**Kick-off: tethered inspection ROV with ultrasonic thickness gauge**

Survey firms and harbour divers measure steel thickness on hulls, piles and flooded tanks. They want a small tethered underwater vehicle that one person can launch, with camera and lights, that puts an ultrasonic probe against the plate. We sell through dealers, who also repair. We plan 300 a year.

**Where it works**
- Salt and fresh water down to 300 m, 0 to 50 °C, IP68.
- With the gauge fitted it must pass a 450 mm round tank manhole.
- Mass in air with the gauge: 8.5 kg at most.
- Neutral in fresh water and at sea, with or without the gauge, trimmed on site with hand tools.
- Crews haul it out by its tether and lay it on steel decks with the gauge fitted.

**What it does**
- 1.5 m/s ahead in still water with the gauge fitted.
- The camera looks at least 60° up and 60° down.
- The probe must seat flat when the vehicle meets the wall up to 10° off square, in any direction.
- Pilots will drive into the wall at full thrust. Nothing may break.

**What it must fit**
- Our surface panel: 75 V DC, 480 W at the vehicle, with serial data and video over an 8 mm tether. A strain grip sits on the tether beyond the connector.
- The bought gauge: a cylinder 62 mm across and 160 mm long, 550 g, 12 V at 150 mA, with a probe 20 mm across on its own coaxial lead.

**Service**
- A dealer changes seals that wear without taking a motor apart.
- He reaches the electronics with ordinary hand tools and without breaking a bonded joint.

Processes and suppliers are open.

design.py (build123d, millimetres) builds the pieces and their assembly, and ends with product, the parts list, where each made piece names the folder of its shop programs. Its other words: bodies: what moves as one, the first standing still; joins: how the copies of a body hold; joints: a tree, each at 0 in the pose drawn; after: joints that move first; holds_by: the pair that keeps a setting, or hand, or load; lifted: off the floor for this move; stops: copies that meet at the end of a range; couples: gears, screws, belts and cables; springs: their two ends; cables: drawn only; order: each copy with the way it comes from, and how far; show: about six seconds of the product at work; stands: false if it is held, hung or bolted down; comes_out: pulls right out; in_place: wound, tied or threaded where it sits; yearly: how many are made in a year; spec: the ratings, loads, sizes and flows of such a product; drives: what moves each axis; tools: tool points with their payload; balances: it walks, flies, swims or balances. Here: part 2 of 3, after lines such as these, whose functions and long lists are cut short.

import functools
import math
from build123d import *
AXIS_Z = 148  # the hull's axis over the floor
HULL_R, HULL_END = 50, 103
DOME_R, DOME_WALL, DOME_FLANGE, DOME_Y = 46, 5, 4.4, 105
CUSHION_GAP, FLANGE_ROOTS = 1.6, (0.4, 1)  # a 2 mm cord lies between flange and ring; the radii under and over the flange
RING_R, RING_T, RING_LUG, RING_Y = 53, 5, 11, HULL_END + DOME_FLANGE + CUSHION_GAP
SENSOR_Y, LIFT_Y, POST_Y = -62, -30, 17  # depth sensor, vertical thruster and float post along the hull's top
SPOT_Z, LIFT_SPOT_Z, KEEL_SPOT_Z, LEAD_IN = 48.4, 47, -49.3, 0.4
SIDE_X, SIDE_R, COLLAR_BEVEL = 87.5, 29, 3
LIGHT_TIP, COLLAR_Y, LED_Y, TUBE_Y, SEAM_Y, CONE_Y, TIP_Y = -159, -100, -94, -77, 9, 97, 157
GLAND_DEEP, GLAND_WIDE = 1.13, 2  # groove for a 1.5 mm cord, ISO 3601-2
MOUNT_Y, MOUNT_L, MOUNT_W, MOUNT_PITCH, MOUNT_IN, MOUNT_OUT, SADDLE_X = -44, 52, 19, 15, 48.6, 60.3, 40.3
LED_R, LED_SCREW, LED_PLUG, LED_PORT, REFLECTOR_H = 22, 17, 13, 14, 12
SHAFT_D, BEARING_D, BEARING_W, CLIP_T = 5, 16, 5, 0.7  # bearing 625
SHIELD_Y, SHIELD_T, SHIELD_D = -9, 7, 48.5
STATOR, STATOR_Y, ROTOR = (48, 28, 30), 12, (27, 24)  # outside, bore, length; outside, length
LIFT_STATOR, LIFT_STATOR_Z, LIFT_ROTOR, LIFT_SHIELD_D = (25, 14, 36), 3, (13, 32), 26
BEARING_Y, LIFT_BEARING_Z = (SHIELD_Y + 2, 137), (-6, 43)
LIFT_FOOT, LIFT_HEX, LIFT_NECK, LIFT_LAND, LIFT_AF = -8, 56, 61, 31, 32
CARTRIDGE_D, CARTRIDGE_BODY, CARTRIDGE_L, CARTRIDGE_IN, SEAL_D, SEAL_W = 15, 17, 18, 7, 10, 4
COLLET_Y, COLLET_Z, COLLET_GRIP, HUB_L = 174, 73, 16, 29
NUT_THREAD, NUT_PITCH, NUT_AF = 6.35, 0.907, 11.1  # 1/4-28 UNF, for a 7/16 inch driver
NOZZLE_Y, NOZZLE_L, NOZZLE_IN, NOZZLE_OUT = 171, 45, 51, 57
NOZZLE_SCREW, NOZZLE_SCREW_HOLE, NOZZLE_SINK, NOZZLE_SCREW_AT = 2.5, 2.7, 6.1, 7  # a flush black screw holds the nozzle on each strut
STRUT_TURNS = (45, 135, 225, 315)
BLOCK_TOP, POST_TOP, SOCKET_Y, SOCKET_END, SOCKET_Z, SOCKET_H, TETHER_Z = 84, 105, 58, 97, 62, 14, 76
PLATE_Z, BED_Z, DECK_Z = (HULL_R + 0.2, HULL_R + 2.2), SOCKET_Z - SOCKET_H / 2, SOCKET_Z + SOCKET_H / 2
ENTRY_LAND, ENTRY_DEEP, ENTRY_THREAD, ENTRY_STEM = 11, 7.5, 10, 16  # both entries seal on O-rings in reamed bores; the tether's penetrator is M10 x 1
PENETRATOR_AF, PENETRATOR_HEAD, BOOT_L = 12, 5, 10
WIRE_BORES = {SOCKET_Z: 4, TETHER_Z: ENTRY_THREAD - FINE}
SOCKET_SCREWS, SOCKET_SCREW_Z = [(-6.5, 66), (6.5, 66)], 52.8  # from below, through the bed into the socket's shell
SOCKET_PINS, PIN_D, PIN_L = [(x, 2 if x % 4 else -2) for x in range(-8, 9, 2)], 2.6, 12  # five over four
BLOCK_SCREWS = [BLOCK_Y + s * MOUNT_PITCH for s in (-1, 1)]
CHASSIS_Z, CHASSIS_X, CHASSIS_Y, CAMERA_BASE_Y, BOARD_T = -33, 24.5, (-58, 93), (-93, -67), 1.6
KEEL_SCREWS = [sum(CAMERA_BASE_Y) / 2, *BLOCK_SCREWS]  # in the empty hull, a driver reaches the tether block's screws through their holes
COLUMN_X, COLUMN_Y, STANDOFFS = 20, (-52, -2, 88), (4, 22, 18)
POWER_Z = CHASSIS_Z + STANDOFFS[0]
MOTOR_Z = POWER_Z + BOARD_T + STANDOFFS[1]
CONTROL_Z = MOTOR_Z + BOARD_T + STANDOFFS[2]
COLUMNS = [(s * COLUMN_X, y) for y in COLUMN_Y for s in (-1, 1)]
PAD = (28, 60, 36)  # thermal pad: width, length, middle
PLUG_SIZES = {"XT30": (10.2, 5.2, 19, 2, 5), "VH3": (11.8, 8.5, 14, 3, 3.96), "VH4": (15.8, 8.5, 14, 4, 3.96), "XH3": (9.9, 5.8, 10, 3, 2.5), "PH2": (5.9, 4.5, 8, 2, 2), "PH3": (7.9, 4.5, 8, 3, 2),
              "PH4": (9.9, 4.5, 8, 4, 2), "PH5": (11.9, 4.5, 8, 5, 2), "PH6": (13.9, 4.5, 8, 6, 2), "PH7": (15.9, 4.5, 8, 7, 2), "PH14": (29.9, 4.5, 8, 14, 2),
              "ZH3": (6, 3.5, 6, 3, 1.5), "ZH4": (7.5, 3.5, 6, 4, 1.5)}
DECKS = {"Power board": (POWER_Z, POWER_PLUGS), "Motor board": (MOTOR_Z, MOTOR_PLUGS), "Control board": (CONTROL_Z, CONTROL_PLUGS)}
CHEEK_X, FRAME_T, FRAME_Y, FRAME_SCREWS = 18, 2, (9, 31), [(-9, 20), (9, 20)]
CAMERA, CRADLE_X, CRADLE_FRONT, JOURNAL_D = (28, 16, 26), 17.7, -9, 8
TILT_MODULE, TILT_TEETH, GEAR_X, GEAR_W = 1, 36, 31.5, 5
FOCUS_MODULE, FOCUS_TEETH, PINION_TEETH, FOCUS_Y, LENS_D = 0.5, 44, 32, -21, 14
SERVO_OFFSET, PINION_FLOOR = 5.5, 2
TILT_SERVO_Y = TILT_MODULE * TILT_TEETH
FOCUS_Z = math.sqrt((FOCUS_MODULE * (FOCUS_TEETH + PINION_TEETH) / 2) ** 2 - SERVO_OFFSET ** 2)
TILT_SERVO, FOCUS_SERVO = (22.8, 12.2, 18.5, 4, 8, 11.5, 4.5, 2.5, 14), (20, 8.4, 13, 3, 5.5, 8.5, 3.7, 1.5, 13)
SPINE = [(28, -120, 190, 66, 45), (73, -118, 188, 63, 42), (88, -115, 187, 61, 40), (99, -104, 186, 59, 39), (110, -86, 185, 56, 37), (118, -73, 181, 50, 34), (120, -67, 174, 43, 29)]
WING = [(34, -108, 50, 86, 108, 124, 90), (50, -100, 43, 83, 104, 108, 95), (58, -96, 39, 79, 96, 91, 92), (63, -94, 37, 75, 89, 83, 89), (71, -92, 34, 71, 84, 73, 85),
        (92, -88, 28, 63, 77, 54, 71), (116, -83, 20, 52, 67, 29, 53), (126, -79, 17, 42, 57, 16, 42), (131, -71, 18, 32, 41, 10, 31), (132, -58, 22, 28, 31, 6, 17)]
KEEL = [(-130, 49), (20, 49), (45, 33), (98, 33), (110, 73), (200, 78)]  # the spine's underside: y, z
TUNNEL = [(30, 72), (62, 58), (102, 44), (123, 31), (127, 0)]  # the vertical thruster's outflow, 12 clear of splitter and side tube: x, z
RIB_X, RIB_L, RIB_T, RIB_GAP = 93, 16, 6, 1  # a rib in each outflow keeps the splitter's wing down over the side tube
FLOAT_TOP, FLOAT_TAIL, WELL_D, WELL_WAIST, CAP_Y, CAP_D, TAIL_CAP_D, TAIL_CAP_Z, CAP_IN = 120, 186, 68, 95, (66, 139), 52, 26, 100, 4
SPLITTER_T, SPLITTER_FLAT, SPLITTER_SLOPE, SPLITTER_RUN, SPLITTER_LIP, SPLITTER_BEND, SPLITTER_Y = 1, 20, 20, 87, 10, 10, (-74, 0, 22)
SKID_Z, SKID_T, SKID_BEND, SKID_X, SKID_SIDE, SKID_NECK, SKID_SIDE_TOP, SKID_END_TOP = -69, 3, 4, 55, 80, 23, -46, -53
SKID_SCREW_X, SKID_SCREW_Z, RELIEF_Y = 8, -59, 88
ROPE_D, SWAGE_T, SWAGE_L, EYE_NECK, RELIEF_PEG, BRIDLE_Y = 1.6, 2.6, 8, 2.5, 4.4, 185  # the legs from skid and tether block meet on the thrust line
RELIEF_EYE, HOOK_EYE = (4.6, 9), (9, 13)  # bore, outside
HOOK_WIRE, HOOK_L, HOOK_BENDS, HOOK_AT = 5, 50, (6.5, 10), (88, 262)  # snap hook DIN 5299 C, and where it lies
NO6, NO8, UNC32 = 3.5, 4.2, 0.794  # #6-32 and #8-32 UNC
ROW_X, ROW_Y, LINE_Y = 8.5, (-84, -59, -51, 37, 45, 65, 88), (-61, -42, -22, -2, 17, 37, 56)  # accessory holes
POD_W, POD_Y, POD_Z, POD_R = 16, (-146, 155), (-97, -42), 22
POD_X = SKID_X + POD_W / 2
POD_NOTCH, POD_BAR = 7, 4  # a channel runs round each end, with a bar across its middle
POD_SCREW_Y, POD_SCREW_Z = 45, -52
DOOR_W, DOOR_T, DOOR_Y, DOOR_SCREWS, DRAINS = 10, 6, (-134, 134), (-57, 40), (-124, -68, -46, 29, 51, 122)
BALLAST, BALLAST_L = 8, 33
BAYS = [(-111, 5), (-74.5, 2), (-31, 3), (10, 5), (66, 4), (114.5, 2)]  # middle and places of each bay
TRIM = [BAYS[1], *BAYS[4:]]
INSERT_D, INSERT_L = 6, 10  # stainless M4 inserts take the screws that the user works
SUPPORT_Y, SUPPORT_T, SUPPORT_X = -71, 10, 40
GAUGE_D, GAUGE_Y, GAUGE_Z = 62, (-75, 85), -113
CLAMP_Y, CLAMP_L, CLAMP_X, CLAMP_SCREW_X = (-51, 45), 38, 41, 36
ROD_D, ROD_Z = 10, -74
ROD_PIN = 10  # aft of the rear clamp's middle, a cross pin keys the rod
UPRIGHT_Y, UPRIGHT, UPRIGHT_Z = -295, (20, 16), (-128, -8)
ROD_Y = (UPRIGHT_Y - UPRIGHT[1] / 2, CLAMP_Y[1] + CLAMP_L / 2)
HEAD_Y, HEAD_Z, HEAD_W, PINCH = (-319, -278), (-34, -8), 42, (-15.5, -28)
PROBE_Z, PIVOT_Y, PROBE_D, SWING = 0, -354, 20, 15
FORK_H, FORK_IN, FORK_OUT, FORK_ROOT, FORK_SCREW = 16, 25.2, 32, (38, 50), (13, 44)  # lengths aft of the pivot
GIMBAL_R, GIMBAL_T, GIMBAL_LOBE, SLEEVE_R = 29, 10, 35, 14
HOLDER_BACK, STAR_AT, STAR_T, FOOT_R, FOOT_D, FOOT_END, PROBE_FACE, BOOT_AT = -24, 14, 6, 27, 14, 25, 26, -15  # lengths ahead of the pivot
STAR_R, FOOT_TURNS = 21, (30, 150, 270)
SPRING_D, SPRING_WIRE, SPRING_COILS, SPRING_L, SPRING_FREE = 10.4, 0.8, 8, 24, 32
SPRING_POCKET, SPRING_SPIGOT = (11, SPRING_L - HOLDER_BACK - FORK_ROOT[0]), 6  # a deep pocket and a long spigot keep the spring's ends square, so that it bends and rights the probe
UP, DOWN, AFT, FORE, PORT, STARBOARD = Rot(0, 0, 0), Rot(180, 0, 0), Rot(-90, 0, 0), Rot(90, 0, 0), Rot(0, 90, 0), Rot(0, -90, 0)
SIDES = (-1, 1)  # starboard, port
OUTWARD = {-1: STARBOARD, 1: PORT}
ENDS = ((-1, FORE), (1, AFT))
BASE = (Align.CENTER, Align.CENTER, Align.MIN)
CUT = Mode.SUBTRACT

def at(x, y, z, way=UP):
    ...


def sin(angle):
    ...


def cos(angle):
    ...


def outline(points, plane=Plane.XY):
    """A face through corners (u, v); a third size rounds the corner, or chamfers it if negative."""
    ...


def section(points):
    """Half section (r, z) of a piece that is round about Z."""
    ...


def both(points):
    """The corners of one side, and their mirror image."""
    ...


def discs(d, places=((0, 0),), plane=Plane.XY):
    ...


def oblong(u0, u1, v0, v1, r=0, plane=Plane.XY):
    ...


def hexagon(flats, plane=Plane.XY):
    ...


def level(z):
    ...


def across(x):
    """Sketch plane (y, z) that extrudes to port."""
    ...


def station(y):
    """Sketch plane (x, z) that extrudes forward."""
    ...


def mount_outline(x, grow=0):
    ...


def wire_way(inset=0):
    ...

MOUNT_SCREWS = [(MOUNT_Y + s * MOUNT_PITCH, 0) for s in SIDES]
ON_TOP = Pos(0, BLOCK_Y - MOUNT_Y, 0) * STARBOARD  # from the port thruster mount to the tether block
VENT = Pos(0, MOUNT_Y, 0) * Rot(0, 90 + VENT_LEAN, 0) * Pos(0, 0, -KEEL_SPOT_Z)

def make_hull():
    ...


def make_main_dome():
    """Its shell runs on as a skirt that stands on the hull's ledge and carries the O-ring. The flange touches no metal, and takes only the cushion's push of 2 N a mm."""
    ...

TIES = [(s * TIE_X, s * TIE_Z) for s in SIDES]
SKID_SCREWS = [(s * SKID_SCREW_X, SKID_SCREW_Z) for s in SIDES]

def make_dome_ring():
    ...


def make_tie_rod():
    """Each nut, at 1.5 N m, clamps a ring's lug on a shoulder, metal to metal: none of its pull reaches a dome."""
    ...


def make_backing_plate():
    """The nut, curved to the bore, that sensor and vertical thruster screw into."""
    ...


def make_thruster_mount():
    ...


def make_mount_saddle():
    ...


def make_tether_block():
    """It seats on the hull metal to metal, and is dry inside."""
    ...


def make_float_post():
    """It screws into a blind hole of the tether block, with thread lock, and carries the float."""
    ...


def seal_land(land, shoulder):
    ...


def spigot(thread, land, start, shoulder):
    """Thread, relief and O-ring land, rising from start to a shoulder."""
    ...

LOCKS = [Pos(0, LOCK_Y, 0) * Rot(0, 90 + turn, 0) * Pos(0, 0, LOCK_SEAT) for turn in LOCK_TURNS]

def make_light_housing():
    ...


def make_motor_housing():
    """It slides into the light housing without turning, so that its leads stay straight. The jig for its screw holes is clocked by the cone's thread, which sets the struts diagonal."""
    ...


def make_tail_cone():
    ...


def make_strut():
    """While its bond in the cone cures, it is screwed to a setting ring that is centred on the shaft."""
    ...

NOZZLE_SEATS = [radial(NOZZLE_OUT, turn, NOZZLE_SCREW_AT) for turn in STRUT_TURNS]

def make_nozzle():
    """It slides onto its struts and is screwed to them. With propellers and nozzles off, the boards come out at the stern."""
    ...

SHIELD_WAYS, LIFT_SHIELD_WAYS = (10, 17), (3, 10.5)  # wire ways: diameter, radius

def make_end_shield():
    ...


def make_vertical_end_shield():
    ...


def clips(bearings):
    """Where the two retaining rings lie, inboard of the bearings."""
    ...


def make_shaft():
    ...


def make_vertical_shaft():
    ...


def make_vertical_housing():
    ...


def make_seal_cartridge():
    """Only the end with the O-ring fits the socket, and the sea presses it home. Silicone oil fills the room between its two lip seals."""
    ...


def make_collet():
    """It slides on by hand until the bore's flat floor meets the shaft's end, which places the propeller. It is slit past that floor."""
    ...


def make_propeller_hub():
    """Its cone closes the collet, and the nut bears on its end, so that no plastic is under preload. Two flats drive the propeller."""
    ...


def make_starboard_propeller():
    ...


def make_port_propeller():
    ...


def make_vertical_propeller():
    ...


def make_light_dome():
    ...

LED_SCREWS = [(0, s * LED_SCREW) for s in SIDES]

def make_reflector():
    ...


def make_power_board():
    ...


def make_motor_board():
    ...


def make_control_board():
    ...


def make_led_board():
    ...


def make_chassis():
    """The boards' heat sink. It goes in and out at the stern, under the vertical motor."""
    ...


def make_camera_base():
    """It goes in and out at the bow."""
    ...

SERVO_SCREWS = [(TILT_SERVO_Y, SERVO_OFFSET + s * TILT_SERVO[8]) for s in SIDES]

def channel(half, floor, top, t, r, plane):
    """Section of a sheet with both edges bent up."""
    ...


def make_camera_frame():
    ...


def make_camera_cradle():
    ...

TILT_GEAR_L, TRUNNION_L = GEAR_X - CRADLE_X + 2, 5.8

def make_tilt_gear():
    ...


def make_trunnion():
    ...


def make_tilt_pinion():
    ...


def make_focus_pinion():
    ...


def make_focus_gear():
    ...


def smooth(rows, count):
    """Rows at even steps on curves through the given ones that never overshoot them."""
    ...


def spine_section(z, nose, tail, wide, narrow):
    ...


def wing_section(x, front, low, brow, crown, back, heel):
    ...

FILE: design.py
@functools.cache
def float_skin():
    with BuildPart() as spine:
        loft([spine_section(*row) for row in smooth(SPINE, 16)])
        extrude(outline([(KEEL[0][0], 0), (KEEL[-1][0], 0), KEEL[-1], *[(*c, 12) for c in KEEL[-2:0:-1]], KEEL[0]], Plane.YZ), 100, both=True, mode=CUT)
        fillet([e for e in spine.edges(Select.LAST) if not (e.geom_type == GeomType.LINE and abs(e.center().X) < 1)], 4)
    with BuildPart() as wing:
        loft([wing_section(*row) for row in smooth(WING, 16)])
    with BuildPart() as p:
        add([spine.part, wing.part, wing.part.mirror(Plane.YZ)])
    return p.part


@functools.cache
def make_float():
    with BuildPart() as rib:
        with BuildSketch(level(SIDE_R - 4)), Locations((RIB_X, LIFT_Y)):
            SlotOverall(RIB_L, RIB_T)
        extrude(amount=30, taper=-2)
        split(bisect_by=Plane((SPLITTER_FLAT, 0, LIFT_HEX), z_dir=(sin(SPLITTER_SLOPE), 0, cos(SPLITTER_SLOPE))).offset(SPLITTER_T + RIB_GAP))
    with BuildPart() as tunnel:
        extrude(outline(both([TUNNEL[-1], *[(*c, 15) for c in TUNNEL[-2::-1]]]), Plane.XZ), 90, both=True)
        extrude(oblong(-TUNNEL[-1][0] - 1, TUNNEL[-1][0] + 1, SPLITTER_Y[0] - 4, SPLITTER_Y[2] + 8, 17), 75, taper=2, mode=Mode.INTERSECT)
        add([rib.part, rib.part.mirror(Plane.YZ)], mode=CUT)
    with BuildPart() as p:
        add(float_skin())
        add(tunnel.part, mode=CUT)
        revolve(outline([(0, -125), (RING_R + 2, -125), (RING_R + 2, 30), (HULL_R + 0.1, 40), (HULL_R + 0.1, HULL_END), (RING_R + 3, RING_Y - 2), (RING_R + 3, 125), (0, 125)]), Axis.Y, mode=CUT)
        extrude(discs(2 * SIDE_R + 5, [(s * SIDE_X, 0) for s in SIDES], Plane.XZ), 110, both=True, mode=CUT)
        extrude(oblong(-15, 15, POST_Y - 17, 72, 8, level(BLOCK_TOP + 3)), -60, taper=-2, mode=CUT)
        extrude(outline(both([(16.5, 25), (14.5, 82, 6)]), station(60)), 140, dir=(0, 1, 0), mode=CUT)
        well = [(0, 55), (WELL_D / 2 + 0.7, 55), (WELL_D / 2, WELL_WAIST), (WELL_D / 2 + 0.7, FLOAT_TOP - 1.2, 2), (WELL_D / 2 + 3.5, FLOAT_TOP + 1), (0, FLOAT_TOP + 1)]
        revolve(Pos(0, LIFT_Y) * section(well), Axis((0, LIFT_Y, 0), (0, 0, 1)), mode=CUT)
        dish = [(8.2, FLOAT_TOP - 8), (13.5, FLOAT_TOP - 8, 4), (18.5, FLOAT_TOP - 1, 3), (23, FLOAT_TOP + 1), (0, FLOAT_TOP + 1)]
        revolve(Pos(0, POST_Y) * section([(0, 80), (4.6, 80), (5, POST_TOP), (8, POST_TOP), *dish]), Axis((0, POST_Y, 0), (0, 0, 1)), mode=CUT)
        with Locations([(0, y, FLOAT_TOP - CAP_IN) for y in CAP_Y]):
            Cone(CAP_D / 2 + 0.1, CAP_D / 2 + 0.3, CAP_IN + 1, align=BASE, mode=CUT)
        with Locations(Pos(0, FLOAT_TAIL - CAP_IN, TAIL_CAP_Z) * AFT):
            Cone(TAIL_CAP_D / 2 + 0.1, TAIL_CAP_D / 2 + 0.4, 2 * CAP_IN, align=BASE, mode=CUT)
    return p.part


def cap_section(d):
    return [(0, 0), (d / 2, 0, -0.5), (d / 2, CAP_IN + 1.5, -0.8), (0, CAP_IN + 1.5)]


def make_float_cap():
    with BuildPart() as p:
        revolve(section(cap_section(CAP_D)), Axis.Z)
    return p.part


def make_tail_cap():
    with BuildPart() as p:
        revolve(section(cap_section(TAIL_CAP_D)), Axis.Z)
    return p.part


def make_splitter():
    def line(t):
        a = SPLITTER_SLOPE
        knee = (SPLITTER_FLAT + SPLITTER_RUN * cos(a), LIFT_HEX - SPLITTER_RUN * sin(a))
        return [(SPLITTER_FLAT + t * sin(a / 2) / cos(a / 2), LIFT_HEX + t, SPLITTER_BEND + t),
                (knee[0] + t * sin(1.5 * a) / cos(a / 2), knee[1] + t * cos(1.5 * a) / cos(a / 2), SPLITTER_BEND + t),
                (knee[0] + SPLITTER_LIP * cos(2 * a) + t * sin(2 * a), knee[1] - SPLITTER_LIP * sin(2 * a) + t * cos(2 * a))]
    with BuildPart() as p:
        extrude(outline(both(line(0) + line(SPLITTER_T)[::-1]), Plane.XZ), 80, both=True)
        extrude(outline(both([(120, SPLITTER_Y[0]), (120, SPLITTER_Y[2]), (95, SPLITTER_Y[2]), (25, SPLITTER_Y[1])])), 70, mode=Mode.INTERSECT)
        extrude(discs(19.92, [(0, LIFT_Y)]), 70, mode=CUT)
    return p.part


# ---------------------------------------------------------------- Skid

SKID_FLAT = SKID_T + SKID_BEND
SKID_PLAN = [(SKID_X - SKID_FLAT, SKID_SIDE), (SKID_NECK, RING_Y - SKID_FLAT - 5, 4), (SKID_NECK, RING_Y - SKID_FLAT)]
SKID_HOLES = [(s * ROW_X, y) for y in ROW_Y for s in SIDES] + [(0, y) for y in LINE_Y]
SUPPORT_SCREWS = [(s * SUPPORT_X, SUPPORT_Y) for s in SIDES]
POD_SCREWS = [(s * POD_SCREW_Y, POD_SCREW_Z) for s in SIDES]


def make_skid_plate():
    with BuildPart() as p:
        extrude(outline(both([(c[0], -c[1], *c[2:]) for c in SKID_PLAN[::-1]] + SKID_PLAN), level(SKID_Z)), SKID_T)
        extrude(channel(SKID_X, SKID_Z, SKID_SIDE_TOP, SKID_T, SKID_BEND, Plane.XZ), SKID_SIDE, both=True)
        extrude(channel(RING_Y, SKID_Z, SKID_END_TOP, SKID_T, SKID_BEND, Plane.YZ), SKID_NECK, both=True)
        extrude(discs(3, SKID_HOLES) + discs(NO8, [(0, RELIEF_Y)]) + discs(4.5, SUPPORT_SCREWS), SKID_Z, mode=CUT)
        extrude(discs(NO6, SKID_SCREWS, Plane.XZ), RING_Y, both=True, mode=CUT)
        extrude(discs(4.5, POD_SCREWS, Plane.YZ), SKID_X, both=True, mode=CUT)
    return p.part


HINGE = (DOOR_Y[1] - DOOR_T / 2, POD_Z[0] + DOOR_T / 2 + 1)
BAY_Z = POD_Z[0] + DOOR_T + 1


def rod_places(bays):
    return [y + BALLAST * (k - (places - 1) / 2) for y, places in bays for k in range(places)]


def pod_notches(z):
    half = DOOR_W / 2 + 0.25
    return [oblong(-half, half, y - POD_NOTCH, y + POD_NOTCH, 4.2, level(z)) for y in POD_Y]


def make_ballast_pod():
    """A hole over each place lets the air out, and takes the key that pushes one rod out."""
    with BuildPart() as p:
        extrude(oblong(*POD_Y, *POD_Z, POD_R, Plane.YZ), POD_W / 2, both=True)
        fillet([e for e in p.edges() if abs(e.center().X) > 1], 2)
        extrude(oblong(-DOOR_W / 2 - 0.25, DOOR_W / 2 + 0.25, *POD_Y, plane=level(BAY_Z)), -10, mode=CUT)
        for s in SIDES:
            extrude(pod_notches((sum(POD_Z) + s * POD_BAR) / 2), s * 30, mode=CUT)
        for y, places in BAYS:
            with BuildSketch(level(BAY_Z)):
                with Locations((0, y)):
                    SlotCenterToCenter(places * BALLAST - 2, BALLAST + 0.5, rotation=90)
            extrude(amount=BALLAST_L + 0.4, mode=CUT)
        screws = [(0, y) for y in DOOR_SCREWS]
        extrude(discs(INSERT_D, screws, level(BAY_Z)), INSERT_L + 2, mode=CUT)
        extrude(discs(INSERT_D - 1, screws, level(BAY_Z)), INSERT_L + 5, mode=CUT)
        extrude(discs(3, [(0, y) for y in rod_places(BAYS)]), BAY_Z, mode=CUT)
        extrude(discs(4.5, POD_SCREWS, Plane.YZ) + discs(2.9, [HINGE], Plane.YZ), POD_W, both=True, mode=CUT)
    return p.part


def make_pod_door():
    with BuildPart() as p:
        extrude(outline([(DOOR_Y[0], BAY_Z - DOOR_T), (DOOR_Y[1], BAY_Z - DOOR_T, DOOR_T / 2), (DOOR_Y[1], BAY_Z, DOOR_T / 2), (DOOR_Y[0], BAY_Z)], Plane.YZ), DOOR_W / 2, both=True)
        extrude(discs(4.5, [(0, y) for y in DOOR_SCREWS]) + discs(3, [(0, y) for y in DRAINS]), POD_Z[0], mode=CUT)
        extrude(discs(3.2, [HINGE], Plane.YZ), DOOR_W, both=True, mode=CUT)
    return p.part


def make_ballast_rod():
    with BuildPart() as p:
        Box(BALLAST, BALLAST, BALLAST_L, align=BASE)
    return p.part


def make_thruster_support():
    floor = SKID_Z + SKID_T
    with BuildPart() as p:
        extrude(outline([(33, floor), (47, floor), (51, -58, 5), (51, -40, 5), (80, -33, 3), (80, -15), (66, -15), (33, -52, 5)], Plane.XZ), SUPPORT_T / 2, both=True)
        extrude(discs(2 * SIDE_R + 0.2, [(SIDE_X, 0)], Plane.XZ), SUPPORT_T, both=True, mode=CUT)
        extrude(discs(4, [(SUPPORT_X, 0)], level(floor)), 10, mode=CUT)
        extrude(discs(3.3, [(SUPPORT_X, 0)], level(floor)), 13, mode=CUT)
    return p.part


# ---------------------------------------------------------------- Gauge mount and probe head

CLAMP_SCREWS = [(s * CLAMP_SCREW_X, 0) for s in SIDES]
BASE_SCREWS = [(s * ROW_X, y - CLAMP_Y[0]) for y in ROW_Y[1:3] for s in SIDES]
BASE_SEAT, CAP_SEAT = SKID_Z - 9.5, GAUGE_Z - 12


def pin_slot():
    return oblong(-10, 10, ROD_PIN - 1.55, ROD_PIN + 1.55, 1.55, level(ROD_Z - 1.55))


def make_clamp_base():
    """It cradles the gauge, and pinches the probe rod against the skid."""
    with BuildPart() as p:
        extrude(outline(both([(CLAMP_X, GAUGE_Z + 0.5), (CLAMP_X, SKID_Z - 22, 2), (18, SKID_Z - 0.2, 2)]), Plane.XZ), CLAMP_L / 2, both=True)
        extrude(discs(GAUGE_D, [(0, GAUGE_Z)], Plane.XZ) + [oblong(-ROD_D / 2, ROD_D / 2, ROD_Z - ROD_D / 2, 0, ROD_D / 2, Plane.XZ)], CLAMP_L, both=True, mode=CUT)
        extrude(discs(3.4, BASE_SCREWS), GAUGE_Z, mode=CUT)
        extrude(discs(6.4, BASE_SCREWS, level(BASE_SEAT)), -15, mode=CUT)
        extrude(discs(INSERT_D, CLAMP_SCREWS, level(GAUGE_Z + 0.5)), INSERT_L + 2, mode=CUT)
        extrude(discs(INSERT_D - 1, CLAMP_SCREWS, level(GAUGE_Z + 0.5)), INSERT_L + 5, mode=CUT)
        extrude(pin_slot(), ROD_D, mode=CUT)
    return p.part


def make_clamp_cap():
    with BuildPart() as p:
        extrude(outline(both([(23, -AXIS_Z, 2), (CLAMP_X, 20 - AXIS_Z, 2), (CLAMP_X, GAUGE_Z - 0.5)]), Plane.XZ), CLAMP_L / 2, both=True)
        extrude(discs(GAUGE_D, [(0, GAUGE_Z)], Plane.XZ), CLAMP_L, both=True, mode=CUT)
        extrude(discs(4.5, CLAMP_SCREWS), -AXIS_Z, mode=CUT)
        for x, y in CLAMP_SCREWS:
            extrude(oblong(*sorted((x - math.copysign(4, x), 2 * x)), y - 4, y + 4, 4, level(CAP_SEAT)), -30, mode=CUT)
    return p.part


def make_probe_rod():
    with BuildPart() as p:
        revolve(oblong(0, ROD_D / 2, *ROD_Y), Axis.Y)
        extrude(discs(3.2, [(UPRIGHT_Y, 0)], Plane.YZ) + discs(3, [(CLAMP_Y[1] + ROD_PIN, 0)], Plane.YZ), ROD_D, both=True, mode=CUT)
    return p.part


def make_upright():
    w, d = UPRIGHT
    with BuildPart() as p:
        extrude(oblong(-w / 2, w / 2, -d / 2, d / 2, 3, level(UPRIGHT_Z[0])), UPRIGHT_Z[1] - UPRIGHT_Z[0])
        extrude(discs(ROD_D + 0.1, [(0, ROD_Z)], Plane.XZ), d, both=True, mode=CUT)
        extrude(discs(3.2, [(0, ROD_Z)], Plane.YZ), w, both=True, mode=CUT)
    return p.part


FORK_SCREWS = [(s * FORK_SCREW[0], FORK_SCREW[1]) for s in SIDES]
HEAD_SCREWS = [(x, y + PIVOT_Y - UPRIGHT_Y) for x, y in FORK_SCREWS]


def make_head_block():
    """A slit clamp, flush with the upright's top. There it puts the probe on the thrusters' line; lower down, thrust would pitch the vehicle."""
    w, d = UPRIGHT[0] / 2 + 0.15, UPRIGHT[1] / 2 + 0.15
    with BuildPart() as p:
        extrude(oblong(-HEAD_W / 2, HEAD_W / 2, HEAD_Y[0] - UPRIGHT_Y, HEAD_Y[1] - UPRIGHT_Y, 3, level(HEAD_Z[0])), HEAD_Z[1] - HEAD_Z[0])
        extrude(oblong(-w, w, -d, d, 3.15), HEAD_Z[0], mode=CUT)
        extrude(discs(4, HEAD_SCREWS, level(HEAD_Z[1])), -10, mode=CUT)
        extrude(discs(3.3, HEAD_SCREWS, level(HEAD_Z[1])), -13, mode=CUT)
        extrude(oblong(-HEAD_W, 0, -1, 1), HEAD_Z[0], mode=CUT)
        extrude(discs(4.5, [PINCH], Plane.XZ), HEAD_W, both=True, mode=CUT)
        extrude(discs(7.5, [PINCH], station(HEAD_Y[0] - UPRIGHT_Y)), -3, mode=CUT)
    return p.part


def make_fork():
    front, back = FORK_ROOT
    with BuildPart() as p:
        extrude(outline(both([(12, front, 8), (FORK_IN, 22, 8), (FORK_IN, -5.5), (FORK_OUT, -5.5, 2.5), (FORK_OUT, 26, 10), (18, back, 4)])), FORK_H / 2, both=True)
        extrude(discs(4.5, FORK_SCREWS), FORK_H, both=True, mode=CUT)
        extrude(discs(8, FORK_SCREWS, level(FORK_H / 2)), -4.5, mode=CUT)
        extrude(discs(5, plane=Plane.YZ), FORK_OUT, both=True, mode=CUT)
        extrude(discs(SPRING_POCKET[0], plane=station(front)), -SPRING_POCKET[1], mode=CUT)
    return p.part


# The window and the notches are the stops of the two swings
WINDOW_X = SLEEVE_R / cos(SWING) + GIMBAL_T / 2 * sin(SWING) / cos(SWING)
NOTCH = (FORK_H / 2 + GIMBAL_T / 2 * sin(SWING)) / cos(SWING)


def make_gimbal_ring():
    quarter = [(FORK_IN - 0.2, 4.5), (FORK_IN - 1.7, 6.5, 1.5), (FORK_IN - 1.7, NOTCH, 1.5), (GIMBAL_R, NOTCH), (GIMBAL_R, 16, 4), (13, 25, 5), (11, GIMBAL_LOBE, 6)]
    with BuildPart() as p:
        extrude(outline(both([(c[0], -c[1], *c[2:]) for c in quarter[::-1]] + quarter)), GIMBAL_T / 2, both=True)
        extrude(oblong(-WINDOW_X, WINDOW_X, -SLEEVE_R - 0.2, SLEEVE_R + 0.2, 11), GIMBAL_T, both=True, mode=CUT)
        extrude(discs(3.6, plane=Plane.YZ), GIMBAL_R, both=True, mode=CUT)
        extrude(discs(5, plane=Plane.XZ), GIMBAL_LOBE, both=True, mode=CUT)
        for s in SIDES:
            extrude(discs(5.5, plane=station(s * GIMBAL_LOBE)), s * 10, mode=CUT)
    return p.part


FEET = [(FOOT_R * cos(a), FOOT_R * sin(a)) for a in FOOT_TURNS]


def make_probe_holder():
    """On a slanted wall one of its three feet lands first, and turns the probe square."""
    with BuildPart() as p:
        with BuildSketch(level(STAR_AT)) as star:
            Circle(STAR_R)
            with PolarLocations(FOOT_R / 2, len(FOOT_TURNS), FOOT_TURNS[0]):
                SlotCenterToCenter(FOOT_R, FOOT_D + 3)
            fillet([v for v in star.vertices() if abs(math.hypot(v.X, v.Y) - STAR_R) < 0.01 and abs(v.Y) > 1], 7)
        extrude(amount=STAR_T)
        extrude(discs(FOOT_D, FEET, level(STAR_AT)), FOOT_END - STAR_AT)
        extrude(discs(2 * SLEEVE_R, plane=level(HOLDER_BACK)), STAR_AT - HOLDER_BACK)
        extrude(discs(SPRING_D - 2 * SPRING_WIRE - 0.6, plane=level(HOLDER_BACK)), -SPRING_SPIGOT)
        extrude(discs(PROBE_D + 0.1, plane=level(HOLDER_BACK + 3)), 60, mode=CUT)
        extrude(discs(3.6, plane=Plane.XZ), SLEEVE_R, both=True, mode=CUT)
        extrude(discs(3, [(0, STAR_AT + STAR_T / 2)], Plane.XZ), -FOOT_R, mode=CUT)
        extrude(discs(10, [(0, BOOT_AT)], Plane.XZ), SLEEVE_R, mode=CUT)
    return p.part


# ---------------------------------------------------------------- Bought parts

def round_part(*points):
    with BuildPart() as p:
        revolve(section(list(points)), Axis.Z)
    return p.part


def sleeve(bore, d, length):
    return round_part((bore / 2, 0), (d / 2, 0), (d / 2, length), (bore / 2, length))


def o_ring(bore, cord):
    with BuildPart() as p:
        Torus((bore + cord) / 2, cord / 2)
    return p.part


def screw(d, length, head, high, crown, key=0):
    """A socket screw for that key, or one with a cross recess."""
    with BuildPart() as p:
        revolve(section([(0, -length), (d / 2, -length, -0.12 * d), (d / 2, 0), (head / 2, 0), (head / 2, high, crown), (0, high)]), Axis.Z)
        if key:
            extrude(hexagon(key, level(high)), -0.55 * high, mode=CUT)
        else:
            for w, h in ((0.45 * d, 0.1 * d), (0.1 * d, 0.45 * d)):
                extrude(oblong(-w, w, -h, h, plane=level(high)), -0.55 * high, mode=CUT)
    return p.part


def cap_screw(d, length):
    return screw(d, length, {3: 5.5, 4: 7, 5: 8.5}[d], d, 0.3, {3: 2.5, 4: 3, 5: 4}[d])


def pan_screw(d, length):
    head, high = {2: (4, 1.6), 2.2: (4.2, 1.8), 3: (5.6, 2.4), NO6: (6.9, 2.5), 4: (8, 3.1), NO8: (8.2, 2.9), 5: (9.5, 3.7)}[d]
    return screw(d, length, head, high, 0.55 * high)


def countersunk_screw(d, length, key):
    head = 2.24 * d
    with BuildPart() as p:
        revolve(section([(0, -length), (d / 2, -length, -0.1 * d), (d / 2, (d - head) / 2), (head / 2, 0), (0, 0)]), Axis.Z)
        extrude(hexagon(key), -0.44 * d, mode=CUT)
    return p.part


def set_screw(d, length, key, dog=0):
    tip = [(0.35 * d, -length, -0.2), (0.35 * d, dog - length), (d / 2, dog - length)] if dog else [(d / 2, -length, -0.5)]
    with BuildPart() as p:
        revolve(section([(0, -length), *tip, (d / 2, 0), (0, 0)]), Axis.Z)
        extrude(hexagon(key), -2, mode=CUT)
    return p.part


def acorn_nut(d, flats, hex_high, high, deep):
    with BuildPart() as p:
        extrude(hexagon(flats), hex_high)
        revolve(section([(0, 0), (flats / 2 - 0.2, 0), (flats / 2 - 0.2, high, flats / 2 - 0.4), (0, high)]), Axis.Z)
        extrude(discs(d), deep, mode=CUT)
    return p.part


def nut(d, flats, hex_high, high=0):
    """With a height over all, it has a nylon insert."""
    with BuildPart() as p:
        extrude(hexagon(flats), hex_high)
        extrude(discs(flats - 0.3), high or hex_high)
        Hole(d / 2)
    return p.part


def standoff(length, stud):
    with BuildPart() as p:
        extrude(hexagon(5.5), length)
        extrude(discs(3), -stud)
        extrude(discs(3, plane=level(length)), -7, mode=CUT)
    return p.part


def grooved_pin():
    return round_part((0, 0), (1.5, 0, -0.3), (1.5, POD_W, -0.3), (0, POD_W))


def make_retaining_ring():
    with BuildPart() as p:
        add(sleeve(4, 9, CLIP_T))
        extrude(outline([(0, -1.6), (5, -1.7), (5, 1.7), (0, 1.6)]), CLIP_T, mode=CUT)
    return p.part


def make_mount_o_ring():
    with BuildPart() as p:
        path = mount_outline(0, -1 - GLAND_WIDE / 2).outer_wire()
        sweep(discs(1.5, plane=Plane(path @ 0, z_dir=path % 0)), path)
    return p.part


def liner(length):
    """Sleeving, pressed oval in a wire way, that keeps the leads off its edges."""
    with BuildPart() as p:
        extrude(Pos(SADDLE_X - 1) * (wire_way(0.03) - wire_way(0.5)), length, dir=(1, 0, 0))
    return p.part


def make_depth_sensor():
    with BuildPart() as p:
        extrude(hexagon(17), 6)
        extrude(discs(10), -16)
        extrude(discs(15.5)[0] - discs(11.5)[0], GLAND_DEEP, mode=CUT)
        extrude(discs(4, plane=level(6)), -2, mode=CUT)
    return p.part


def make_camera():
    with BuildPart() as p:
        Box(*CAMERA)
        extrude(discs(16, plane=Plane.XZ), 14)
        extrude(discs(12.1, plane=station(-8)), 6, mode=CUT)
        for s in SIDES:
            extrude(discs(2, plane=across(s * CAMERA[0] / 2)), -s * 4, mode=CUT)
    return p.part


def servo_case(length, width, deep, case, hump, top, spline, tab, holes):
    with BuildPart() as p:
        extrude(oblong(SERVO_OFFSET - length / 2, SERVO_OFFSET + length / 2, -width / 2, width / 2, 0.8, level(-deep)), deep + case)
        extrude(oblong(SERVO_OFFSET - holes - 2.2, SERVO_OFFSET + holes + 2.2, -width / 2, width / 2, 0.8), -tab)
        extrude(discs(width - 0.6), hump)
        extrude(discs(2.3, [(SERVO_OFFSET + s * holes, 0) for s in SIDES]), -tab, mode=CUT)
        extrude(discs(spline + 0.1), hump, mode=CUT)
    return p.part


def servo_output(size):
    top, r = size[5], size[6] / 2 - 0.01
    return round_part((0, 0), (r, 0), (r, top), (1, top), (1, top - 4), (0, top - 4))


def plug(kind):
    w, d, h = PLUG_SIZES[kind][:3]
    with BuildPart() as p:
        Box(w, d, h, align=BASE)
        extrude(oblong(-w / 4, w / 4, d / 2 - 0.6, d, plane=level(2)), h, mode=CUT)
    return p.part


def make_tether_penetrator():
    """The cable's maker moulds the boot onto it, and blocks each core against water. Its corners clear the socket however it comes to stand."""
    with BuildPart() as p:
        revolve(section([(0, -ENTRY_STEM), *spigot(ENTRY_THREAD, ENTRY_LAND, -ENTRY_STEM, 0), (6.8, 0), (6.8, 1), (0, 1)]), Axis.Z)
        extrude(hexagon(PENETRATOR_AF), PENETRATOR_HEAD)
        Cylinder(6.8, 2 * ENTRY_STEM, mode=Mode.INTERSECT)
    return p.part


def socket_core():
    with BuildPart() as p:
        extrude(oblong(-10, 10, -ENTRY_LAND / 2, SOCKET_H / 2), 14)
    return p.part


def make_socket_shell():
    """The metal that the socket's rubber is moulded on. Its face takes the sea's push, and its screws the plug's pull."""
    with BuildPart() as p:
        add(socket_core())
        revolve(section([(0, -7), *seal_land(ENTRY_LAND - 0.08, 0), (0, 0)]), Axis.Z)
        extrude(discs(3, [(x, y - SOCKET_Y) for x, y in SOCKET_SCREWS], station(SOCKET_H / 2)), 9, mode=CUT)
    return p.part


def make_accessory_socket():
    length = SOCKET_END - SOCKET_Y
    with BuildPart() as p:
        extrude(oblong(-12, 12, -SOCKET_H / 2, SOCKET_H / 2, 1.5), length)
        add(socket_core(), mode=CUT)
        extrude(discs(PIN_D, SOCKET_PINS, level(length)), -PIN_L - 1, mode=CUT)
    return p.part


def make_accessory_plug():
    with BuildPart() as p:
        extrude(outline(both([(12, 0), (12, 29, 8), (5, 38)]), Plane.XZ), SOCKET_H / 2, both=True)
        fillet([e for e in p.edges() if abs(e.center().Y) > 6 and 1 < e.center().Z < 37], 2)
        revolve(section([(0, 30), (5.5, 30), (5.5, 43, 1), (4, 44), (4, 55), (0, 55)]), Axis.Z)
        extrude(discs(PIN_D, SOCKET_PINS), -PIN_L)
    return p.part


def make_tether_connector():
    """A moulded plug in its locking sleeve."""
    return round_part((0, 0), (5, 0), (8, 14), (8, 19), (9.5, 19), (9.5, 16), (11, 16, -0.5), (11, 38), (10.5, 38.5), (11, 39), (11, 62, -1), (8, 62), (8, 52), (0, 52))


def rope_eye(bore, d):
    """An eye of the wire rope, with its swaged sleeve toward +Y."""
    with BuildPart() as p:
        extrude(discs(d), ROPE_D)
        extrude(outline(both([(0.4 * d, 0.25 * d), (ROPE_D, d / 2 + EYE_NECK + 1)])), ROPE_D)
        extrude(oblong(-2.2, 2.2, 0, SWAGE_T, 1, station(d / 2 + EYE_NECK)), -SWAGE_L)
        Hole(bore / 2)
    return p.part


def make_snap_hook():
    """Pear-shaped, with its sprung gate drawn shut."""
    narrow, wide = HOOK_BENDS
    span = HOOK_L - HOOK_WIRE - narrow - wide
    lean = math.degrees(math.asin((wide - narrow) / span))
    with BuildSketch() as pear:
        Circle(narrow)
        with Locations((0, span)):
            Circle(wide)
        add(outline(both([(narrow * cos(lean), -narrow * sin(lean)), (wide * cos(lean), span - wide * sin(lean))])))
    with BuildPart() as p:
        path = pear.sketch.face().outer_wire()
        sweep(discs(HOOK_WIRE, plane=Plane(path @ 0, z_dir=path % 0)), path)
    return p.part


def make_probe():
    with BuildPart() as p:
        extrude(discs(PROBE_D, plane=level(HOLDER_BACK + 3)), PROBE_FACE - 1 - HOLDER_BACK - 3)
        extrude(discs(7, [(0, BOOT_AT)], station(-4)), 10, mode=CUT)
    return p.part


def make_membrane_ring():
    top = PROBE_FACE - 0.5
    with BuildPart() as p:
        revolve(section([(10, STAR_AT + STAR_T + 0.2), (13, STAR_AT + STAR_T + 0.2), (13, top, -1.2), (10, top)]), Axis.Z)
        with PolarLocations(13.3, 16):
            Hole(0.8)
    return p.part


def make_gauge():
    front, rear, r = *GAUGE_Y, GAUGE_D / 2
    return round_part((0, front - 10), (3.5, front - 10), (3.5, front - 24), (10, front - 24, -1), (10, front), (r, front, -4), (r, rear, -4), (8, rear), (5, rear + 16), (0, rear + 16))


PLUGS = [(name, *row) for name, (_, rows) in DECKS.items() for row in rows]


def plugs(kind):
    return [at(x, y, DECKS[name][0] + BOARD_T, Rot(0, 0, turn)) for name, _, k, x, y, turn in PLUGS if k == kind]


TUBES = [at(s * SIDE_X, 0, 0, AFT) for s in SIDES]
HOUSINGS = [at(s * SIDE_X, 0, 0, Rot(0, 90 + 90 * s, 0)) for s in SIDES]
MOTORS = [tube * Rot(0, 0, 90 + 90 * s) for tube, s in zip(TUBES, SIDES)]
LIFT = at(0, LIFT_Y, 0)
SHAFTS = [(TUBES[0], BEARING_Y), (TUBES[1], BEARING_Y), (LIFT, LIFT_BEARING_Z)]
CARTRIDGES = [tube * Pos(0, 0, TIP_Y - CARTRIDGE_IN) for tube in TUBES] + [LIFT * Pos(0, 0, LIFT_NECK - CARTRIDGE_IN)]
COLLETS = [tube * Pos(0, 0, COLLET_Y) for tube in TUBES] + [LIFT * Pos(0, 0, COLLET_Z) * Rot(0, 0, 90)]
LAMPS = [at(s * SIDE_X, LED_Y, 0, FORE) * Rot(0, 0, 90 + 90 * s) for s in SIDES]
EYE, PIVOT = at(0, -DOME_Y, 0), at(0, PIVOT_Y, PROBE_Z, FORE)
TILT_DRIVE = EYE * Pos(-CHEEK_X, TILT_SERVO_Y, 0) * STARBOARD
FOCUS_DRIVE = EYE * Pos(-SERVO_OFFSET, CRADLE_FRONT - FOCUS_SERVO[7], FOCUS_Z) * FORE
FOCUS_MESH = math.degrees(math.atan2(-FOCUS_Z, -SERVO_OFFSET))
RODS = [(s * POD_X, y) for s in SIDES for y in rod_places(TRIM)]
WHIP_END = (125, 215, 11 - AXIS_Z)  # the tether's connector lies behind the vehicle
HOOK_LINK = Pos(HOOK_AT[0] - ROPE_D / 2, HOOK_AT[1], HOOK_EYE[1] / 2) * Rot(0, 90, 180)
HOOK = Pos(*HOOK_AT, (HOOK_EYE[1] - HOOK_EYE[0] + HOOK_WIRE) / 2) * Rot(-2.5, 0, 0) * Pos(0, HOOK_BENDS[0], 0)

if __name__ == "__main__":
    def copies(part, places):
        return [place * part for place in places]

    assembly = Compound(children=[
        at(0, 0, 0) * make_hull(),  # Hull-1
        *copies(make_main_dome(), [at(0, s * HULL_END, 0, way) for s, way in ENDS]),  # Main dome
        *copies(o_ring(91.5, 2), [at(0, s * (HULL_END - 1.35), 0, way) for s, way in ENDS]),  # Dome O-ring
        *copies(o_ring(91.5, 2), [at(0, s * (RING_Y - CUSHION_GAP / 2), 0, way) for s, way in ENDS]),  # Dome cushion
        *copies(make_dome_ring(), [at(0, y, 0, FORE) for y in (-RING_Y, RING_Y + RING_T)]),  # Dome ring
        *copies(make_tie_rod(), [at(x, 0, z, AFT) for x, z in TIES]),  # Tie rod
        *copies(sleeve(4.3, 9, 0.8), [at(x, s * (RING_Y + RING_T), z, way) for s, way in ENDS for x, z in TIES]),  # Washer
        *copies(acorn_nut(4, 7, 3.2, 8, 4.8), [at(x, s * (RING_Y + RING_T + 0.8), z, way) for s, way in ENDS for x, z in TIES]),  # Tie rod nut
        at(0, 0, 0) * make_backing_plate(),  # Backing plate-1

        at(0, SENSOR_Y, SPOT_Z) * make_depth_sensor(),  # Depth sensor-1
        at(0, SENSOR_Y, SPOT_Z + GLAND_DEEP / 2) * o_ring(12, 1.5),  # Sensor O-ring-1
        at(0, 0, 0) * VENT * screw(10, 6, 14, 3, 0.5, 5),  # Vent plug-1
        at(0, 0, 0) * make_tether_block(),  # Tether block-1
        at(0, 0, MOUNT_IN + GLAND_DEEP / 2) * ON_TOP * make_mount_o_ring(),  # Block O-ring-1
        *copies(cap_screw(4, 16), [at(0, y, SADDLE_X, DOWN) for y in BLOCK_SCREWS]),  # Block screw
        at(0, 0, 0) * ON_TOP * liner(9),  # Hull wire bush-1
        at(0, POST_Y, 0) * make_float_post(),  # Float post-1
        at(0, SOCKET_Y - ENTRY_STEM - 0.5, TETHER_Z, FORE) * sleeve(WIRE_BORES[TETHER_Z] - 1, WIRE_BORES[TETHER_Z] - 0.05, 8),  # Tether wire bush-1
        at(0, SOCKET_Y - ENTRY_DEEP - 1, SOCKET_Z, FORE) * sleeve(WIRE_BORES[SOCKET_Z] - 1, WIRE_BORES[SOCKET_Z] - 0.05, 15),  # Accessory wire bush-1
        *copies(o_ring(8.5, 1.5), [at(0, SOCKET_Y - 4, z, AFT) for z in (TETHER_Z, SOCKET_Z)]),  # Entry O-ring
        at(0, SOCKET_Y, TETHER_Z, AFT) * make_tether_penetrator(),  # Tether penetrator-1
        at(0, SOCKET_Y + PENETRATOR_HEAD, TETHER_Z, AFT) * round_part((0, 0), (5.8, 0), (4.5, BOOT_L), (0, BOOT_L)),  # Tether boot-1
        at(*WHIP_END, AFT) * make_tether_connector(),  # Tether connector-1
        at(0, SOCKET_Y, SOCKET_Z, AFT) * make_socket_shell(),  # Socket shell-1
        *copies(pan_screw(3, 10), [at(x, y, SOCKET_SCREW_Z, DOWN) for x, y in SOCKET_SCREWS]),  # Socket screw
        at(0, SOCKET_Y, SOCKET_Z, AFT) * make_accessory_socket(),  # Accessory socket-1
        at(0, SOCKET_END, SOCKET_Z, AFT) * make_accessory_plug(),  # Accessory plug-1

        *copies(make_thruster_mount(), [at(0, 0, 0, Rot(0, 90 - 90 * s, 0)) for s in SIDES]),  # Thruster mount
        *copies(make_mount_saddle(), [at(0, 0, 0, Rot(0, 90 - 90 * s, 0)) for s in SIDES] + [at(0, 0, 0) * ON_TOP]),  # Mount saddle
        *copies(make_mount_o_ring(), [at(s * x, 0, 0) for s in SIDES for x in (MOUNT_IN + GLAND_DEEP / 2, MOUNT_OUT - GLAND_DEEP / 2)]),  # Mount O-ring
        *copies(cap_screw(4, 25), [at(s * SADDLE_X, y, z, OUTWARD[-s]) for s in SIDES for y, z in MOUNT_SCREWS]),  # Mount screw
        *copies(liner(27), [at(0, 0, 0, Rot(0, 90 - 90 * s, 0)) for s in SIDES]),  # Mount wire bush
        *copies(make_light_housing(), HOUSINGS),  # Light housing
        *copies(make_led_board(), LAMPS),  # LED board
        *copies(make_reflector(), [lamp * Pos(0, 0, BOARD_T) for lamp in LAMPS]),  # Reflector
        *copies(cap_screw(3, 12), [lamp * Pos(x, y, BOARD_T + 2.5) for lamp in LAMPS for x, y in LED_SCREWS]),  # Reflector screw
        *copies(make_light_dome(), TUBES),  # Light dome
        *copies(o_ring(51, 1.5), [tube * Pos(0, 0, y - 4) for tube in TUBES for y in (TUBE_Y, SEAM_Y)]),  # Tube O-ring
        *copies(make_motor_housing(), MOTORS),  # Motor housing
        *copies(pan_screw(3, 12), [housing * lock for housing in HOUSINGS for lock in LOCKS]),  # Motor sealing screw
        *copies(sleeve(STATOR[1], STATOR[0] - 0.06, STATOR[2]), [tube * Pos(0, 0, STATOR_Y) for tube in TUBES]),  # Thruster stator
        *copies(sleeve(SHAFT_D + 0.04, *ROTOR), [tube * Pos(0, 0, STATOR_Y + 3) for tube in TUBES]),  # Thruster rotor
        *copies(make_end_shield(), [motor * Pos(0, 0, SHIELD_Y) for motor in MOTORS]),  # End shield
        *copies(sleeve(7, SHIELD_WAYS[0] - 0.05, SHIELD_T + 2), [tube * Rot(0, 0, turn) * Pos(SHIELD_WAYS[1], 0, SHIELD_Y - 1) for tube, s in zip(TUBES, SIDES) for turn in (90 - 90 * s, 270)]),  # Motor wire bush
        *copies(make_shaft(), TUBES),  # Shaft
        *copies(make_tail_cone(), TUBES),  # Tail cone
        *copies(o_ring(29, 1.5), [tube * Pos(0, 0, CONE_Y - 4) for tube in TUBES]),  # Cone O-ring
        *copies(make_strut(), [tube * Rot(0, 0, turn) for tube in TUBES for turn in STRUT_TURNS]),  # Strut
        *copies(make_nozzle(), [tube * Pos(0, 0, NOZZLE_Y) for tube in TUBES]),  # Nozzle
        *copies(countersunk_screw(NOZZLE_SCREW, 6, 1.5), [tube * Pos(0, 0, NOZZLE_Y) * seat.offset(-0.25).location for tube in TUBES for seat in NOZZLE_SEATS]),  # Nozzle screw
        LIFT * make_vertical_housing(),  # Vertical housing-1
        LIFT * Pos(0, 0, 45.5) * o_ring(28.5, 1.5),  # Vertical O-ring-1
        LIFT * Pos(0, 0, LIFT_STATOR_Z) * sleeve(LIFT_STATOR[1], LIFT_STATOR[0] - 0.06, LIFT_STATOR[2]),  # Vertical stator-1
        LIFT * Pos(0, 0, LIFT_STATOR_Z + 2) * sleeve(SHAFT_D + 0.04, *LIFT_ROTOR),  # Vertical rotor-1
        LIFT * Pos(0, 0, LIFT_FOOT) * make_vertical_end_shield(),  # Vertical end shield-1
        *copies(sleeve(2.5, LIFT_SHIELD_WAYS[0] - 0.05, SHIELD_T + 2), [LIFT * Rot(0, 0, turn) * Pos(LIFT_SHIELD_WAYS[1], 0, LIFT_FOOT - 1) for turn in (0, 270)]),  # Vertical wire bush
        LIFT * make_vertical_shaft(),  # Vertical shaft-1
        *copies(sleeve(8.6, BEARING_D, BEARING_W), [place * Pos(0, 0, z) for place, seats in SHAFTS for z in seats]),  # Bearing outer ring
        *copies(sleeve(SHAFT_D, 8.5, BEARING_W), [place * Pos(0, 0, z) for place, seats in SHAFTS for z in seats]),  # Bearing inner ring
        *copies(make_retaining_ring(), [place * Pos(0, 0, z) for place, seats in SHAFTS for z in clips(seats)]),  # Retaining ring
        *copies(make_seal_cartridge(), CARTRIDGES),  # Seal cartridge
        *copies(o_ring(13.2, 1), [place * Pos(0, 0, 3.15) for place in CARTRIDGES]),  # Cartridge O-ring
        *copies(sleeve(SHAFT_D, SEAL_D + 0.06, SEAL_W), [place * Pos(0, 0, z) for place in CARTRIDGES for z in (0, CARTRIDGE_L - SEAL_W)]),  # Lip seal
        *copies(make_collet(), COLLETS),  # Collet
        *copies(make_propeller_hub(), COLLETS),  # Propeller hub
        COLLETS[0] * make_starboard_propeller(),  # Starboard propeller-1
        COLLETS[1] * make_port_propeller(),  # Port propeller-1
        COLLETS[2] * make_vertical_propeller(),  # Vertical propeller-1
        *copies(acorn_nut(NUT_THREAD, NUT_AF, 5.5, 13, 8.5), [place * Pos(0, 0, HUB_L) for place in COLLETS]),  # Propeller nut

        at(0, 0, 0) * make_chassis(),  # Chassis-1
        *copies(pan_screw(4, 14), [at(0, y, KEEL_SPOT_Z, DOWN) for y in KEEL_SCREWS]),  # Sealing screw
        at(0, PAD[2], CHASSIS_Z) * Box(*PAD[:2], STANDOFFS[0] + 0.5, align=BASE),  # Thermal pad-1
        *copies(sleeve(3.2, 6, STANDOFFS[0]), [at(x, y, CHASSIS_Z) for x, y in COLUMNS]),  # Board spacer
        at(0, 0, POWER_Z) * make_power_board(),  # Power board-1
        *copies(standoff(STANDOFFS[1], 10), [at(x, y, POWER_Z + BOARD_T) for x, y in COLUMNS[2:]]),  # Lower standoff
        at(0, 0, MOTOR_Z) * make_motor_board(),  # Motor board-1
        *copies(standoff(STANDOFFS[2], 6), [at(x, y, MOTOR_Z + BOARD_T) for x, y in COLUMNS[2:]]),  # Upper standoff
        at(0, 0, CONTROL_Z) * make_control_board(),  # Control board-1
        *copies(pan_screw(3, 10), [at(x, y, POWER_Z + BOARD_T) for x, y in COLUMNS[:2]]),  # Power board screw
        *copies(pan_screw(3, 6), [at(x, y, CONTROL_Z + BOARD_T) for x, y in COLUMNS[2:]] + [EYE * Pos(x, y, CHASSIS_Z + FRAME_T) for x, y in FRAME_SCREWS]),  # Chassis screw
        *copies(plug("XT30"), plugs("XT30")),  # Plug XT30
        *copies(plug("VH4"), plugs("VH4")),  # Plug VH4
        *copies(plug("XH3"), plugs("XH3")),  # Plug XH3
        *copies(plug("VH3"), plugs("VH3")),  # Plug VH3
        *copies(plug("PH2"), plugs("PH2") + [lamp * Pos(LED_PLUG, 0, 0) * Rot(180, 0, 90) for lamp in LAMPS]),  # Plug PH2
        *copies(plug("PH3"), plugs("PH3")),  # Plug PH3
        *copies(plug("PH5"), plugs("PH5")),  # Plug PH5
        *copies(plug("PH4"), plugs("PH4")),  # Plug PH4
        *copies(plug("PH6"), plugs("PH6")),  # Plug PH6
        *copies(plug("PH7"), plugs("PH7")),  # Plug PH7
        *copies(plug("PH14"), plugs("PH14")),  # Plug PH14
        *copies(plug("ZH3"), plugs("ZH3")),  # Plug ZH3
        *copies(plug("ZH4"), plugs("ZH4")),  # Plug ZH4

        at(0, 0, 0) * make_camera_base(),  # Camera base-1
        EYE * make_camera_frame(),  # Camera frame-1
        EYE * make_camera_cradle(),  # Camera cradle-1
        EYE * make_camera(),  # Camera-1
        EYE * FORE * round_part((0, 8), (6, 8), (6, 15), (LENS_D / 2, 15), (LENS_D / 2, 27, -0.4), (5, 27), (4, 26), (0, 26.5)),  # Lens-1
        EYE * Pos(-GEAR_X, 0, 0) * PORT * make_tilt_gear(),  # Tilt gear-1
        EYE * Pos(-GEAR_X, 0, 0) * STARBOARD * pan_screw(2, 20),  # Tilt gear screw-1
        EYE * Pos(CRADLE_X - 2 + TRUNNION_L, 0, 0) * STARBOARD * make_trunnion(),  # Trunnion-1
        EYE * Pos(CRADLE_X - 2 + TRUNNION_L, 0, 0) * PORT * pan_screw(2, 10),  # Trunnion screw-1
        TILT_DRIVE * servo_case(*TILT_SERVO),  # Tilt servo-1
        TILT_DRIVE * servo_output(TILT_SERVO),  # Tilt servo output-1
        EYE * Pos(-GEAR_X, TILT_SERVO_Y, 0) * PORT * Rot(0, 0, 180 / TILT_TEETH) * make_tilt_pinion(),  # Tilt pinion-1
        FOCUS_DRIVE * servo_case(*FOCUS_SERVO),  # Focus servo-1
        FOCUS_DRIVE * servo_output(FOCUS_SERVO),  # Focus servo output-1
        EYE * Pos(-SERVO_OFFSET, FOCUS_Y, FOCUS_Z) * AFT * Rot(0, 0, FOCUS_MESH + 180 / PINION_TEETH) * make_focus_pinion(),  # Focus pinion-1
        EYE * Pos(0, FOCUS_Y, 0) * AFT * Rot(0, 0, FOCUS_MESH) * make_focus_gear(),  # Focus gear-1
        *copies(pan_screw(2, 5), [EYE * Pos(TILT_SERVO[7] - CHEEK_X, y, z) * PORT for y, z in SERVO_SCREWS]),  # Servo screw
        *copies(pan_screw(2, 5), [EYE * Pos(-GEAR_X, TILT_SERVO_Y, 0) * STARBOARD, EYE * Pos(-SERVO_OFFSET, FOCUS_Y, FOCUS_Z) * FORE]),  # Servo screw
        *copies(pan_screw(2.2, 6.5), [FOCUS_DRIVE * Pos(SERVO_OFFSET + s * FOCUS_SERVO[8], 0, 0) for s in SIDES]),  # Focus servo screw

        at(0, 0, 0) * make_splitter(),  # Splitter-1
        LIFT * Pos(0, 0, LIFT_HEX + SPLITTER_T + 0.75) * o_ring(18, 1.5),  # Splitter keeper-1
        at(0, 0, 0) * make_float(),  # Float-1
        *copies(make_float_cap(), [at(0, y, FLOAT_TOP - CAP_IN) for y in CAP_Y]),  # Float cap
        at(0, FLOAT_TAIL - CAP_IN, TAIL_CAP_Z, AFT) * make_tail_cap(),  # Tail cap-1
        at(0, POST_Y, POST_TOP) * sleeve(5.3, 15, 1.2),  # Float washer-1
        at(0, POST_Y, POST_TOP + 1.2) * pan_screw(5, 10),  # Float screw-1

        at(0, 0, 0) * make_skid_plate(),  # Skid plate-1
        *copies(sleeve(NO6 + 0.2, 5.1, RING_T), [at(x, s * RING_Y, z, way) for s, way in ENDS for x, z in SKID_SCREWS]),  # Skid insert
        *copies(sleeve(NO6 + 0.2, 8, 0.8), [at(x, s * (RING_Y + RING_T), z, way) for s, way in ENDS for x, z in SKID_SCREWS]),  # Nylon washer
        *copies(pan_screw(NO6, 19), [at(x, s * (RING_Y + RING_T + 0.8), z, way) for s, way in ENDS for x, z in SKID_SCREWS]),  # Skid screw
        *copies(rope_eye(*RELIEF_EYE), [at(0, RELIEF_Y, SKID_Z, Rot(0, 180, 0)), at(0, RELIEF_Y, PLATE_Z[1])]),  # Strain relief eye
        at(0, BRIDLE_Y, 0, AFT) * round_part((0, 0), (2.4, 0, 1), (2.4, SWAGE_L, 1), (0, SWAGE_L)),  # Bridle sleeve-1
        HOOK_LINK * rope_eye(*HOOK_EYE),  # Hook eye-1
        HOOK * make_snap_hook(),  # Snap hook-1
        at(0, RELIEF_Y, SKID_Z - ROPE_D, DOWN) * sleeve(4.5, 12, 1.9),  # Strain relief washer-1
        at(0, RELIEF_Y, SKID_Z - 3.5, DOWN) * pan_screw(NO8, 9.5),  # Strain relief screw-1
        *copies(make_thruster_support(), [at(0, SUPPORT_Y, 0, Rot(0, 0, 90 - 90 * s)) for s in SIDES]),  # Thruster support
        *copies(pan_screw(4, 12), [at(x, y, SKID_Z, DOWN) for x, y in SUPPORT_SCREWS]),  # Support screw
        *copies(make_ballast_pod(), [at(s * POD_X, 0, 0) for s in SIDES]),  # Ballast pod
        *copies(screw(4, 25, 7.6, 2.2, 1.8, 2.5), [at(s * (SKID_X + POD_W), y, z, OUTWARD[s]) for s in SIDES for y, z in POD_SCREWS]),  # Pod screw
        *copies(nut(4, 7, 3.2, 5), [at(s * (SKID_X - SKID_T), y, z, OUTWARD[-s]) for s in SIDES for y, z in POD_SCREWS]),  # Pod nut
        *copies(make_pod_door(), [at(s * POD_X, 0, 0) for s in SIDES]),  # Pod door
        *copies(grooved_pin(), [at(s * SKID_X, *HINGE, OUTWARD[s]) for s in SIDES]),  # Hinge pin
        *copies(sleeve(4.3, 9, 0.8), [at(s * POD_X, y, BAY_Z - DOOR_T, DOWN) for s in SIDES for y in DOOR_SCREWS]),  # Washer
        *copies(pan_screw(4, 16), [at(s * POD_X, y, BAY_Z - DOOR_T - 0.8, DOWN) for s in SIDES for y in DOOR_SCREWS]),  # Door screw
        *copies(sleeve(4, INSERT_D, INSERT_L), [at(s * POD_X, y, BAY_Z) for s in SIDES for y in DOOR_SCREWS]),  # Thread insert
        *copies(make_ballast_rod(), [at(x, y, BAY_Z) for x, y in RODS]),  # Ballast rod

        *copies(make_clamp_base(), [at(0, y, 0) for y in CLAMP_Y]),  # Clamp base
        *copies(cap_screw(3, 14), [at(x, y + v, BASE_SEAT, DOWN) for y in CLAMP_Y for x, v in BASE_SCREWS]),  # Base screw
        *copies(make_clamp_cap(), [at(0, y, 0) for y in CLAMP_Y]),  # Clamp cap
        *copies(sleeve(4, INSERT_D, INSERT_L), [at(x, y + v, GAUGE_Z + 0.5) for y in CLAMP_Y for x, v in CLAMP_SCREWS]),  # Thread insert
        *copies(cap_screw(4, 20), [at(x, y + v, CAP_SEAT, DOWN) for y in CLAMP_Y for x, v in CLAMP_SCREWS]),  # Clamp screw
        at(0, 0, GAUGE_Z, AFT) * make_gauge(),  # Thickness gauge-1
        at(0, GAUGE_Y[0] - 24, GAUGE_Z, FORE) * round_part((0, -12), (3.5, -12), (3.5, 0), (7, 0), (7, 14), (5.5, 16), (4, 51), (0, 51)),  # Gauge plug-1
        at(0, 0, ROD_Z) * make_probe_rod(),  # Probe rod-1
        at(-POD_W / 2, CLAMP_Y[1] + ROD_PIN, ROD_Z, PORT) * grooved_pin(),  # Rod pin-1
        at(0, UPRIGHT_Y, 0) * make_upright(),  # Upright-1
        at(-UPRIGHT[0] / 2, UPRIGHT_Y, ROD_Z, STARBOARD) * cap_screw(3, 25),  # Rod screw-1
        at(UPRIGHT[0] / 2, UPRIGHT_Y, ROD_Z, PORT) * nut(3, 5.5, 2.4, 4),  # Rod nut-1
        at(0, UPRIGHT_Y, 0) * make_head_block(),  # Head block-1
        at(PINCH[0], HEAD_Y[0] + 3, PINCH[1], FORE) * cap_screw(4, 45),  # Height screw-1
        at(PINCH[0], HEAD_Y[1], PINCH[1], AFT) * nut(4, 7, 3.2, 5),  # Height nut-1
        at(0, PIVOT_Y, PROBE_Z) * make_fork(),  # Fork-1
        *copies(cap_screw(4, 20), [at(x, PIVOT_Y + y, PROBE_Z + FORK_H / 2 - 4.5) for x, y in FORK_SCREWS]),  # Fork screw
        PIVOT * make_gimbal_ring(),  # Gimbal ring-1
        *copies(set_screw(5, 10, 2.5, 3), [at(s * (FORK_IN + 7), PIVOT_Y, PROBE_Z, OUTWARD[s]) for s in SIDES]),  # Pivot screw
        *copies(set_screw(5, 10, 2.5, 3), [at(0, PIVOT_Y, PROBE_Z + s * (SLEEVE_R + 7.2), way) for s, way in ((1, UP), (-1, DOWN))]),  # Pivot screw
        PIVOT * make_probe_holder(),  # Probe holder-1
